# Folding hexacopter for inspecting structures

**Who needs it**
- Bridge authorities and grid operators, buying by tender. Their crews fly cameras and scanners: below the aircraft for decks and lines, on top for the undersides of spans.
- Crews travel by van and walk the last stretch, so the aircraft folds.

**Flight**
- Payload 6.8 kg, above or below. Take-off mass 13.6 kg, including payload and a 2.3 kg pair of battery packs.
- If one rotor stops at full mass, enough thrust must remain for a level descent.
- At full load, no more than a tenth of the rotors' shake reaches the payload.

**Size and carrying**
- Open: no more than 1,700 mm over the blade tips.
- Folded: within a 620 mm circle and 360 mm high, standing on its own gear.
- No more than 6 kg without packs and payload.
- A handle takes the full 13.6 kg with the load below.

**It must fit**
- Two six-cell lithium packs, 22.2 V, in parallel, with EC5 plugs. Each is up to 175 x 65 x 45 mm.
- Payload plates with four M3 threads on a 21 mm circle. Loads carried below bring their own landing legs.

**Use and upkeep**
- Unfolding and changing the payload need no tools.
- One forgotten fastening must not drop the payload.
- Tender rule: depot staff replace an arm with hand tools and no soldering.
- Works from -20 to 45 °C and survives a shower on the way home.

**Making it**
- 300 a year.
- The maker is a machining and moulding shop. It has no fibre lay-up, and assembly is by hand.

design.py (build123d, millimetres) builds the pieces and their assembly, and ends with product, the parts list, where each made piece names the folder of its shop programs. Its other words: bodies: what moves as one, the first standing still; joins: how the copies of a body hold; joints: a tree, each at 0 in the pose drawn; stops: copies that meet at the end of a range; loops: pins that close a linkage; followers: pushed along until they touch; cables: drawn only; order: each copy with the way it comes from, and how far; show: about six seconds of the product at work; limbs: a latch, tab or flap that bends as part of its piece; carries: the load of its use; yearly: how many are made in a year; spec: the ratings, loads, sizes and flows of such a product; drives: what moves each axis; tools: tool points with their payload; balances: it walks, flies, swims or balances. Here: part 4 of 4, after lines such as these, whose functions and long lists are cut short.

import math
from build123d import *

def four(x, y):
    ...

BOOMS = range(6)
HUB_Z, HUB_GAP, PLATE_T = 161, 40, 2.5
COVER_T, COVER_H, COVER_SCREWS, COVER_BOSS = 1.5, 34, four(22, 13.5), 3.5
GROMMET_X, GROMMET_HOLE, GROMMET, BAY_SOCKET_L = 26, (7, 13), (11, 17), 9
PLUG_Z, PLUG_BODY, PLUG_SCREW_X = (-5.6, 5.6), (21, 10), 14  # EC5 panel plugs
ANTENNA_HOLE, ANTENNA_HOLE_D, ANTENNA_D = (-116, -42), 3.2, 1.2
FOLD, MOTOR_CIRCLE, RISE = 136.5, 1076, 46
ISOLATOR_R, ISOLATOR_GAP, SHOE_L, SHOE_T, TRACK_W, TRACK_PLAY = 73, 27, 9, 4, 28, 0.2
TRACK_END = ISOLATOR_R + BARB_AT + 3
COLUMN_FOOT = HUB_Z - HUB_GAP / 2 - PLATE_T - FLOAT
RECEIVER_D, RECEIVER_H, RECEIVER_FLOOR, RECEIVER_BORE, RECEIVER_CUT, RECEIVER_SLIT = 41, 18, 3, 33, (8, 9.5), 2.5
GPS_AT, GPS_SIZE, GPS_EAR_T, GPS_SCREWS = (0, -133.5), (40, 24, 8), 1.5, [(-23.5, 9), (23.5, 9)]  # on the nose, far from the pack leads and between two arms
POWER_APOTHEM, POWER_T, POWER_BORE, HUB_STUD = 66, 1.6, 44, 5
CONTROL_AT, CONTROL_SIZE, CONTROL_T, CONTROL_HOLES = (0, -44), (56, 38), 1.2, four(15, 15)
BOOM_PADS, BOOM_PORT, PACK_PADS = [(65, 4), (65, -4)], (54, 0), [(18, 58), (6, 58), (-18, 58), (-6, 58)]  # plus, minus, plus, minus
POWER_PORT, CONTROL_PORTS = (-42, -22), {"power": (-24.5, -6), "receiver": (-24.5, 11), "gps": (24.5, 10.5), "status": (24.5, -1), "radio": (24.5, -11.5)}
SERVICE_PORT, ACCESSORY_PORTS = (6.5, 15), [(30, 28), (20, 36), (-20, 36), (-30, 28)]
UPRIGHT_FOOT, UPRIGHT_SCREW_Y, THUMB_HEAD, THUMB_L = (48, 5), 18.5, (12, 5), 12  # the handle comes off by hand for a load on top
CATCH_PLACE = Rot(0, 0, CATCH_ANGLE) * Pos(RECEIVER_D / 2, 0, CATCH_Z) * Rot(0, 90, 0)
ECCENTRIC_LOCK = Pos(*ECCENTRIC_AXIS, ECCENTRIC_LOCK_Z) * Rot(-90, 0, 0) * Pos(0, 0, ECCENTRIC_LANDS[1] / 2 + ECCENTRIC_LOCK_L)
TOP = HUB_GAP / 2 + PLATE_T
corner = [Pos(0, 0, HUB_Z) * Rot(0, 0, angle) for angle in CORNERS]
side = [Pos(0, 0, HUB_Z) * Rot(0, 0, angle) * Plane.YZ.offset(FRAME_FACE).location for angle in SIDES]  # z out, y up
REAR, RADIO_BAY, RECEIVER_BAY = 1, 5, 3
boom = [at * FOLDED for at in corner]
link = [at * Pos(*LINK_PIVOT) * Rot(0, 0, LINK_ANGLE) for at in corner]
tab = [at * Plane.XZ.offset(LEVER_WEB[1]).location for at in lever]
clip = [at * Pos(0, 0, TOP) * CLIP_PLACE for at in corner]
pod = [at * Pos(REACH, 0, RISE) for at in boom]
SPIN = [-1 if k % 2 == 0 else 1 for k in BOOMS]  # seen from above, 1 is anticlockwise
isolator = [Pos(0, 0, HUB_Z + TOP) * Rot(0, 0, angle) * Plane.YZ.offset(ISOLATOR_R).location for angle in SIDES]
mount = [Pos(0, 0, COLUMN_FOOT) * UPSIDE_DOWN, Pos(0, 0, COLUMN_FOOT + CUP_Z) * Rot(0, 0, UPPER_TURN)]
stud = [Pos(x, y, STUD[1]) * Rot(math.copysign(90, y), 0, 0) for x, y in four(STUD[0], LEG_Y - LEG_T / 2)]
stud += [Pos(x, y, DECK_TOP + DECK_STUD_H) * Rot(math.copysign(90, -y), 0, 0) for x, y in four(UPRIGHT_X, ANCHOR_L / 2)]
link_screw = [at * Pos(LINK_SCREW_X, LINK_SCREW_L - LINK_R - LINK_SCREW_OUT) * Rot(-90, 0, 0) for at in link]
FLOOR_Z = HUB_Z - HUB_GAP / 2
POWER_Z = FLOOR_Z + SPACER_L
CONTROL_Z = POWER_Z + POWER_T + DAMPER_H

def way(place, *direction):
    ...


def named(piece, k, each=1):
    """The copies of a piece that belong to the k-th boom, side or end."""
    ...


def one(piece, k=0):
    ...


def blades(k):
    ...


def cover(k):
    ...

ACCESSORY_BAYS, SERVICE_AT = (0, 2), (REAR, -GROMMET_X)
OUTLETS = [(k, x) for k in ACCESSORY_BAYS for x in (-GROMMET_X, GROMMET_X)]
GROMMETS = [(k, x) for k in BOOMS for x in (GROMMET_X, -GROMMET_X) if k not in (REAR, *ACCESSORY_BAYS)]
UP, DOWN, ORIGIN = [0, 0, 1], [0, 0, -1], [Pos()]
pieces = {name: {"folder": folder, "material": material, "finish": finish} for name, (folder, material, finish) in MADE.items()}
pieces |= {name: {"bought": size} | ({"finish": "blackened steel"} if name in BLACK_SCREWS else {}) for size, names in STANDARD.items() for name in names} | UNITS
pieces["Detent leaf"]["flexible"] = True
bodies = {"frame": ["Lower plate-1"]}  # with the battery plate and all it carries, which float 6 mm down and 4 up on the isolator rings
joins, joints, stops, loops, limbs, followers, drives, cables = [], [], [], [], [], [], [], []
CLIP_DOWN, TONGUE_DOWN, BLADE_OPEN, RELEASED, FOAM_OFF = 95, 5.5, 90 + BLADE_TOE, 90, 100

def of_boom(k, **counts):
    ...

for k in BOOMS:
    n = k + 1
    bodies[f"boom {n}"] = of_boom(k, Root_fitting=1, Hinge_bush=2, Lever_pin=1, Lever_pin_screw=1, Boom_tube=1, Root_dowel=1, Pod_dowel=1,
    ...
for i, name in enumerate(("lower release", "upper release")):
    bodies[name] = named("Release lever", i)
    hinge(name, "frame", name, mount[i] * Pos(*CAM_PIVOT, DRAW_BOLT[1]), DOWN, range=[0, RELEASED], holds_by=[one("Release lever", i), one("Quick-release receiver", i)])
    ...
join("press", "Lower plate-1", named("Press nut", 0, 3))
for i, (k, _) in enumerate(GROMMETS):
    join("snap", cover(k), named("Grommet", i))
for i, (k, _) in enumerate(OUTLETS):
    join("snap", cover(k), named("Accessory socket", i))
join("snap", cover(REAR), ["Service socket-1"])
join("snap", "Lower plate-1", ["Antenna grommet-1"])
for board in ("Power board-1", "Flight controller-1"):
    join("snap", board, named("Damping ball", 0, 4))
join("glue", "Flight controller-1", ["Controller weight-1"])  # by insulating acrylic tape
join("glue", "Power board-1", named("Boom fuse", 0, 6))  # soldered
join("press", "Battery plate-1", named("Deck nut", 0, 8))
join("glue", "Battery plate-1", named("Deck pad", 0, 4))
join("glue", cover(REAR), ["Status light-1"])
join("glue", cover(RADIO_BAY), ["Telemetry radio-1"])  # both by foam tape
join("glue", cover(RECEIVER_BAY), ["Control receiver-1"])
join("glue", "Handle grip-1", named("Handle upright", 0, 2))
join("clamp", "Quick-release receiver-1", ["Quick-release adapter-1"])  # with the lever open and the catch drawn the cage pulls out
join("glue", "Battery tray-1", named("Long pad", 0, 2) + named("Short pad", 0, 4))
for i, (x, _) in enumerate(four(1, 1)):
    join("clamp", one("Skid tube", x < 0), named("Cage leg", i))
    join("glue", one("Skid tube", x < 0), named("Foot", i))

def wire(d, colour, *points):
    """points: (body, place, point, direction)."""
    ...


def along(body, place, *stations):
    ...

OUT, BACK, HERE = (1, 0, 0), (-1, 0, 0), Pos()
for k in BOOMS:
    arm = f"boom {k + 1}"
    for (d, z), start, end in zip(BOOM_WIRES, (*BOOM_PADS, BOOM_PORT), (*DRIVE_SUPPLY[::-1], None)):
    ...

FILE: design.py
for (x, y), (across, high), colour in zip(PACK_PADS, [(a * math.copysign(1, h), h) for h in PLUG_Z for a in (5.5, -5.5)], ("red", "black") * 2):
    wire(5.5, colour, ("frame", side[REAR], (across, high, -COVER_T - 12), DOWN), *along("frame", HERE, (x, 76, HUB_Z - 5), (0, -1, 0), (x, y, POWER_Z + POWER_T + 2.75), (0, -1, 0)))
LEAD_Z = CONTROL_Z + CONTROL_T + 2
leaving = {name: ("frame", HERE, (CONTROL_AT[0] + x + math.copysign(2, x), CONTROL_AT[1] + y, LEAD_Z), (x, 0, 0)) for name, (x, y) in CONTROL_PORTS.items()}
wire(2.5, "black", leaving["power"], *along("frame", HERE, (-42, -38, LEAD_Z), (-0.2, 1, 0), (*POWER_PORT, POWER_Z + POWER_T + 4), DOWN))
wire(1.8, "black", leaving["gps"], *along("frame", corner[5], (70, -3, 4), OUT, (84, -3, 4), OUT),
     *along("frame", HERE, (28, -104, HUB_Z + TOP), (-0.5, -0.5, 1), (10, GPS_AT[1] + GPS_SIZE[1] / 2, HUB_Z + TOP + 3.5), (0, -1, 0)))
for (x, y), (bay, across) in zip(ACCESSORY_PORTS, OUTLETS):
    port, lane = corner[bay + (across > 0)], -math.copysign(4, across)
    wire(2, "black", ("frame", HERE, (x, y, POWER_Z + POWER_T + 4), UP), *along("frame", port, (66, lane, 3), OUT, (82, lane, 3), OUT), ("frame", side[bay], (across, 0, -BAY_SOCKET_L), UP))
wire(2, "black", *along("frame", HERE, (CONTROL_AT[0] + SERVICE_PORT[0], CONTROL_AT[1] + SERVICE_PORT[1], LEAD_Z + 2), (1, 0, 0.4), (20, -24, LEAD_Z + 5), (1, 0.8, 0),
                        (29, 0, LEAD_Z + 4), (0, 1, 0), (8, 62, LEAD_Z), (0, 1, 0), (8, 80, LEAD_Z), (0, 1, 0)), ("frame", side[REAR], (SERVICE_AT[1], 0, -BAY_SOCKET_L), UP))
for colour, lift in (("red", 0.6), ("black", -0.6)):  # the status light's supply; its two signal leads are left out
    x, y, z = leaving["status"][2]
    wire(1.1, colour, *along("frame", HERE, (x, y, z + lift), OUT, (44, -15, z + lift), (0, 1, 0), (0, 62, z + lift), (0, 1, 0), (0, 80, z + lift), (0, 1, 0)),
         ("frame", side[REAR], (GROMMET_X, 4 * lift, -COVER_T - 1.5), UP))
wire(1.6, "black", leaving["radio"], *along("frame", corner[5], (72, 2, 4), OUT, (86, 2, 4), OUT), ("frame", side[RADIO_BAY], (0, 0, -COVER_T - 9), UP))
wire(1.4, "black", leaving["receiver"], *along("frame", corner[3], (68, 2, 4), OUT, (86, 2, 4), OUT), ("frame", side[RECEIVER_BAY], (0, 0, -COVER_T - 7), UP))
wire(ANTENNA_D, "black", ("frame", side[RECEIVER_BAY], (-15, 0, -6), BACK), *along("frame", HERE, (*ANTENNA_HOLE, FLOOR_Z + 2), DOWN, (*ANTENNA_HOLE, FLOOR_Z - 6), DOWN, (-104, ANTENNA_HOLE[1], 99), (0.6, 0, -1)))


def put(copies, direction=UP, travel=40, **more):
    return {"put": [copies] if isinstance(copies, str) else copies, "from": direction, "travel": travel, **more}


def group(name, first, *steps):
    return {"group": name, "steps": [{"put": [first]}, *steps]}


def every(piece, count=6):
    return named(piece, 0, count)


def studs(which):
    return [put(one(piece, i), way(stud[i], *UP)) for i in which for piece in ("Strap stud", "Stud screw")]


order = [{"put": ["Lower plate-1"]}, put(every("Press nut", 3), DOWN), put("Antenna grommet-1"), put(every("Hinge bracket")), *[put(one("Wire bush", k), way(corner[k], *BACK), 15) for k in BOOMS],
         put([screw for k in BOOMS for screw in named("Lower plate screw", k, 4)[:3]], DOWN),
         put(every("Hub spacer", 5)), put(every("Spacer screw", 5), DOWN), group("power", "Power board-1", put(every("Boom fuse")), put(every("Damping ball", 4))), put("@power"), put(every("Board nut", 5)),
         group("controller", "Flight controller-1", put("Controller weight-1", DOWN)), put("@controller"), put(every("Boom plug"))]
for k in BOOMS:
    out, back = way(side[k], *UP), way(side[k], *DOWN)
    plugs = [one("Grommet", i) for i, (bay, _) in enumerate(GROMMETS) if bay == k] + ["Status light-1", "Service socket-1"] * (k == REAR)
    plugs += [one("Accessory socket", i) for i, (bay, _) in enumerate(OUTLETS) if bay == k]
    behind = {REAR: [put(every("Pack plug", 2), back), put(every("Plug screw", 4), out)], RADIO_BAY: [put("Telemetry radio-1", back)], RECEIVER_BAY: [put("Control receiver-1", back)]}
    order += [group(f"bay cover {k + 1}", cover(k), put(plugs, out), *behind.get(k, [])),
              group(f"side {k + 1}", one("Side frame", k), put(f"@bay cover {k + 1}", out), put(named("Bay screw", k, 4), out)), put(f"@side {k + 1}", travel=60)]
order += [put("Electronics shell-1", travel=60), put(every("Shell screw", 3))]  # once every lead is plugged in under it
for k in BOOMS:
    order += [group(f"latch {k + 1}", one("Latch lever", k), put(one("Latch tab", k), way(tab[k], *UP)), put(named("Tab screw", k, 2), way(tab[k], *UP)),
                    put(one("Latch link", k), way(link[k], *BACK)), put(one("Knee pin", k)), put(one("Link stop screw", k), way(link_screw[k], *UP))),
              put(f"@latch {k + 1}", way(corner[k], *OUT), 60), put(one("Link pin", k), travel=60)]
order += [group("top", "Top plate-1", put("GPS module-1"), put(every("GPS screw", 2))), put("@top"), put(every("Top plate screw", 18))]
for k in BOOMS:
    order += [group(f"boom {k + 1}", one("Root fitting", k), put(named("Hinge bush", k, 2)[0]), put(named("Hinge bush", k, 2)[1], DOWN), put(one("Boom tube", k), way(boom[k], *OUT)),
                    put(one("Root dowel", k), DOWN)),
              put(f"@boom {k + 1}", way(boom[k], 0, 1, 0), 200), put(of_boom(k, Hinge_pin=1, Lever_pin=1), travel=100), put(named("Lower plate screw", k, 4)[3], DOWN),
              put(one("Lever pin screw", k), way(boom[k] * ECCENTRIC_LOCK, *UP))]
for k in BOOMS:
    order += [group(f"clip {k + 1}", one("Clip base", k), put(one("Retention clip", k), DOWN), put(one("Detent leaf", k), DOWN)),
              put(f"@clip {k + 1}", way(clip[k], *OUT), 70), put(named("Clip screw", k, 2))]
order += [group("mounts", "Battery plate-1", put(every("Deck nut", 8), DOWN), put("Payload column-1", DOWN), put(every("Deck screw")), put("Quick-release receiver-2"),
                put(named("Receiver screw", 1, 4)), put(["Safety catch-2", "Safety catch pin-2"], way(mount[1] * CATCH_PLACE, *UP), 12),
                put(every("Deck pad", 4) + every("Deck stop", 4)), put(every("Deck stop screw", 4))),
          put("@mounts", travel=100)]
for k in BOOMS:
    order += [group(f"cartridge {k + 1}", one("Isolator fork", k), *[put(cord_) for cord_ in named("Isolator ring", k, 4)], put(one("Isolator hanger", k))),
              {"put": [f"@cartridge {k + 1}"], "path": [[(TRACK_END + SHOE_L + TRACK_PLAY - ISOLATOR_R) * v for v in way(isolator[k], *UP)], [0, 0, 70]]}]
order += [put("Quick-release receiver-1", DOWN), put(named("Receiver screw", 0, 4), DOWN)]
for i in range(2):
    order += [group(f"cam {i + 1}", one("Release lever", i), put(one("Barrel nut", i))), put(f"@cam {i + 1}", way(mount[i], 0.5, 1, 0), 30),
              put(one("Draw bolt nut", i), way(mount[i], *OUT), 15), put(one("Draw bolt", i), way(mount[i], 0, -1, 0))]
order += [group("right anchor", "Strap anchor-1", *studs((4, 7))), put("@right anchor"), group("left anchor", "Strap anchor-2", *studs((5, 6))), put("@left anchor"),
          put(every("Anchor screw", 4)), group("handle", "Handle grip-1", put("Handle upright-1", [-1, 0, 0]), put("Handle upright-2", [1, 0, 0])),
          put("@handle"), put(every("Handle screw", 4), travel=THUMB_L + 1), put(named("Battery strap", 1, 2), in_place="threaded")]
for k in BOOMS:
    n, lower, upper = k + 1, *zip(named("Bearing outer ring", k, 2), named("Bearing inner ring", k, 2))
    order += [group(f"bell {n}", one("Rotor bell", k), put(one("Motor shaft", k)), put(one("Magnet ring", k), DOWN)),
              group(f"motor {n}", one("Motor base", k), put(list(lower), DOWN), put(list(upper)), put(named("Lead bush", k, 3)), put(one("Stator", k)),
                    put(one("Wave washer", k)), put(f"@bell {n}"), put(one("Shaft shim", k), DOWN), put(one("Shaft circlip", k), DOWN)),
              group(f"cap {n}", one("Clamp cap", k), put(one("Lighting socket", k), way(pod[k], *OUT)), put(named("Socket screw", k, 3), way(pod[k], *OUT))),
              group(f"pod {n}", one("Motor pod", k), put(f"@motor {n}"), put(named("Motor screw", k, 4), DOWN),
                    *[put(of_boom(k, **{piece: each}), DOWN) for piece, each in (("Thermal_pad", 1), ("Drive_board", 1), ("Pod_spacer", 4), ("Light_board", 1), ("Light_dome", 1), ("Pod_cover", 1), ("Pod_cover_screw", 4))],
                    put(f"@cap {n}", DOWN), put(named("Clamp screw", k, 4))),
              put(f"@pod {n}", way(pod[k], *OUT), 120), put(one("Pod dowel", k), way(pod[k], 0, 1, 0)), put(one("Pod sealant", k), in_place="poured")]
for k in BOOMS:
    washers = named("Friction washer", k, 4)
    order += [group(f"propeller {k + 1}", one("Propeller bar", k), put(named("Blade bumper", k, 4) + washers[:2]), *[put(copy) for copy in blades(k)[::-SPIN[k]]],
                    put(washers[2:]), put(one("Propeller strap", k)), put(named("Blade washer", k, 2)), put(named("Blade bolt", k, 2)), put(named("Blade nut", k, 2), DOWN)),
              put(f"@propeller {k + 1}"), put(named("Propeller screw", k, 4))]  # set and balanced on the bench
order += [{"put": [one("Blade protector", k)], "path": [[57 * v for v in way(boom[k], *BACK)], [0, 0, 90]]} for k in BOOMS]
order += [group("cage", "Cage top-1", put("Cage riser-1"), put("Quick-release adapter-1"), put(every("Adapter screw", 4)), put(every("Cage leg", 4), DOWN), put(every("Leg screw", 8)),
                *studs(range(4)),
                group("tray", "Battery tray-1", put(every("Long pad", 2) + every("Short pad", 4)), put(every("Battery stop", 2)), put(every("Stop screw", 2))),
                put("@tray", DOWN), put(every("Tray screw", 4), DOWN), put(every("Skid tube", 2), [0, 1, 0], 200),
                *[step for i, (x, y) in enumerate(four(1, 1)) for step in (put(one("Pinch screw", i), [x, 0, 0]), put(one("Foot", i), [0, y, 0]))],
                put(every("Battery strap", 2), in_place="threaded")),
          put("@cage", DOWN), put(["Safety catch-1", "Safety catch pin-1"], way(mount[0] * CATCH_PLACE, *UP), 150)]


def all_booms(joint, value):
    return {joint.format(k + 1): value * (SPIN[k] if joint.startswith("rotor") else 1) for k in BOOMS}


PAYLOAD_KG, TAKE_OFF_KG, THRUST = 6.8, 13.6, 41
product = {
    "name": "Heavy-lift folding hexacopter drone", "yearly": 300, "pieces": pieces, "bodies": bodies, "joins": joins, "joints": joints, "stops": stops, "loops": loops,
    "limbs": limbs, "followers": followers, "drives": drives, "cables": cables, "order": order, "balances": True,
    "tools": [{"on": "Quick-release receiver-1", "at": [0, 0, COLUMN_FOOT - RECEIVER_H], "payload_kg": PAYLOAD_KG}],
    "carries": [{"on": ["Quick-release receiver-2"], "newtons": round(PAYLOAD_KG * 9.81)}],  # on either receiver, not both; for the upper one the handle comes off by its thumb screws
    "show": [{"move": all_booms("clip {}", CLIP_DOWN), "seconds": 0.5}, {"move": all_booms("fold {}", FOLD), "seconds": 2}, {"move": all_booms("protector {}", FOAM_OFF), "seconds": 0.5},
             {"move": all_booms("blade {}a", -BLADE_OPEN) | all_booms("blade {}b", BLADE_OPEN), "seconds": 1}, {"light": True, "seconds": 0.3},
             {"move": all_booms("rotor {}", 720), "seconds": 2, "steady": True}],
    "spec": {"grams": 4850,
             "volts": 22.2, "watts": 1970, "celsius": [-20, 45], "rpm": 6300,
             "loads": [{"on": "Handle grip-1", "newtons": round(TAKE_OFF_KG * 9.81), "way": UP}, {"on": "Motor pod-1", "newtons": THRUST, "way": UP}]}}
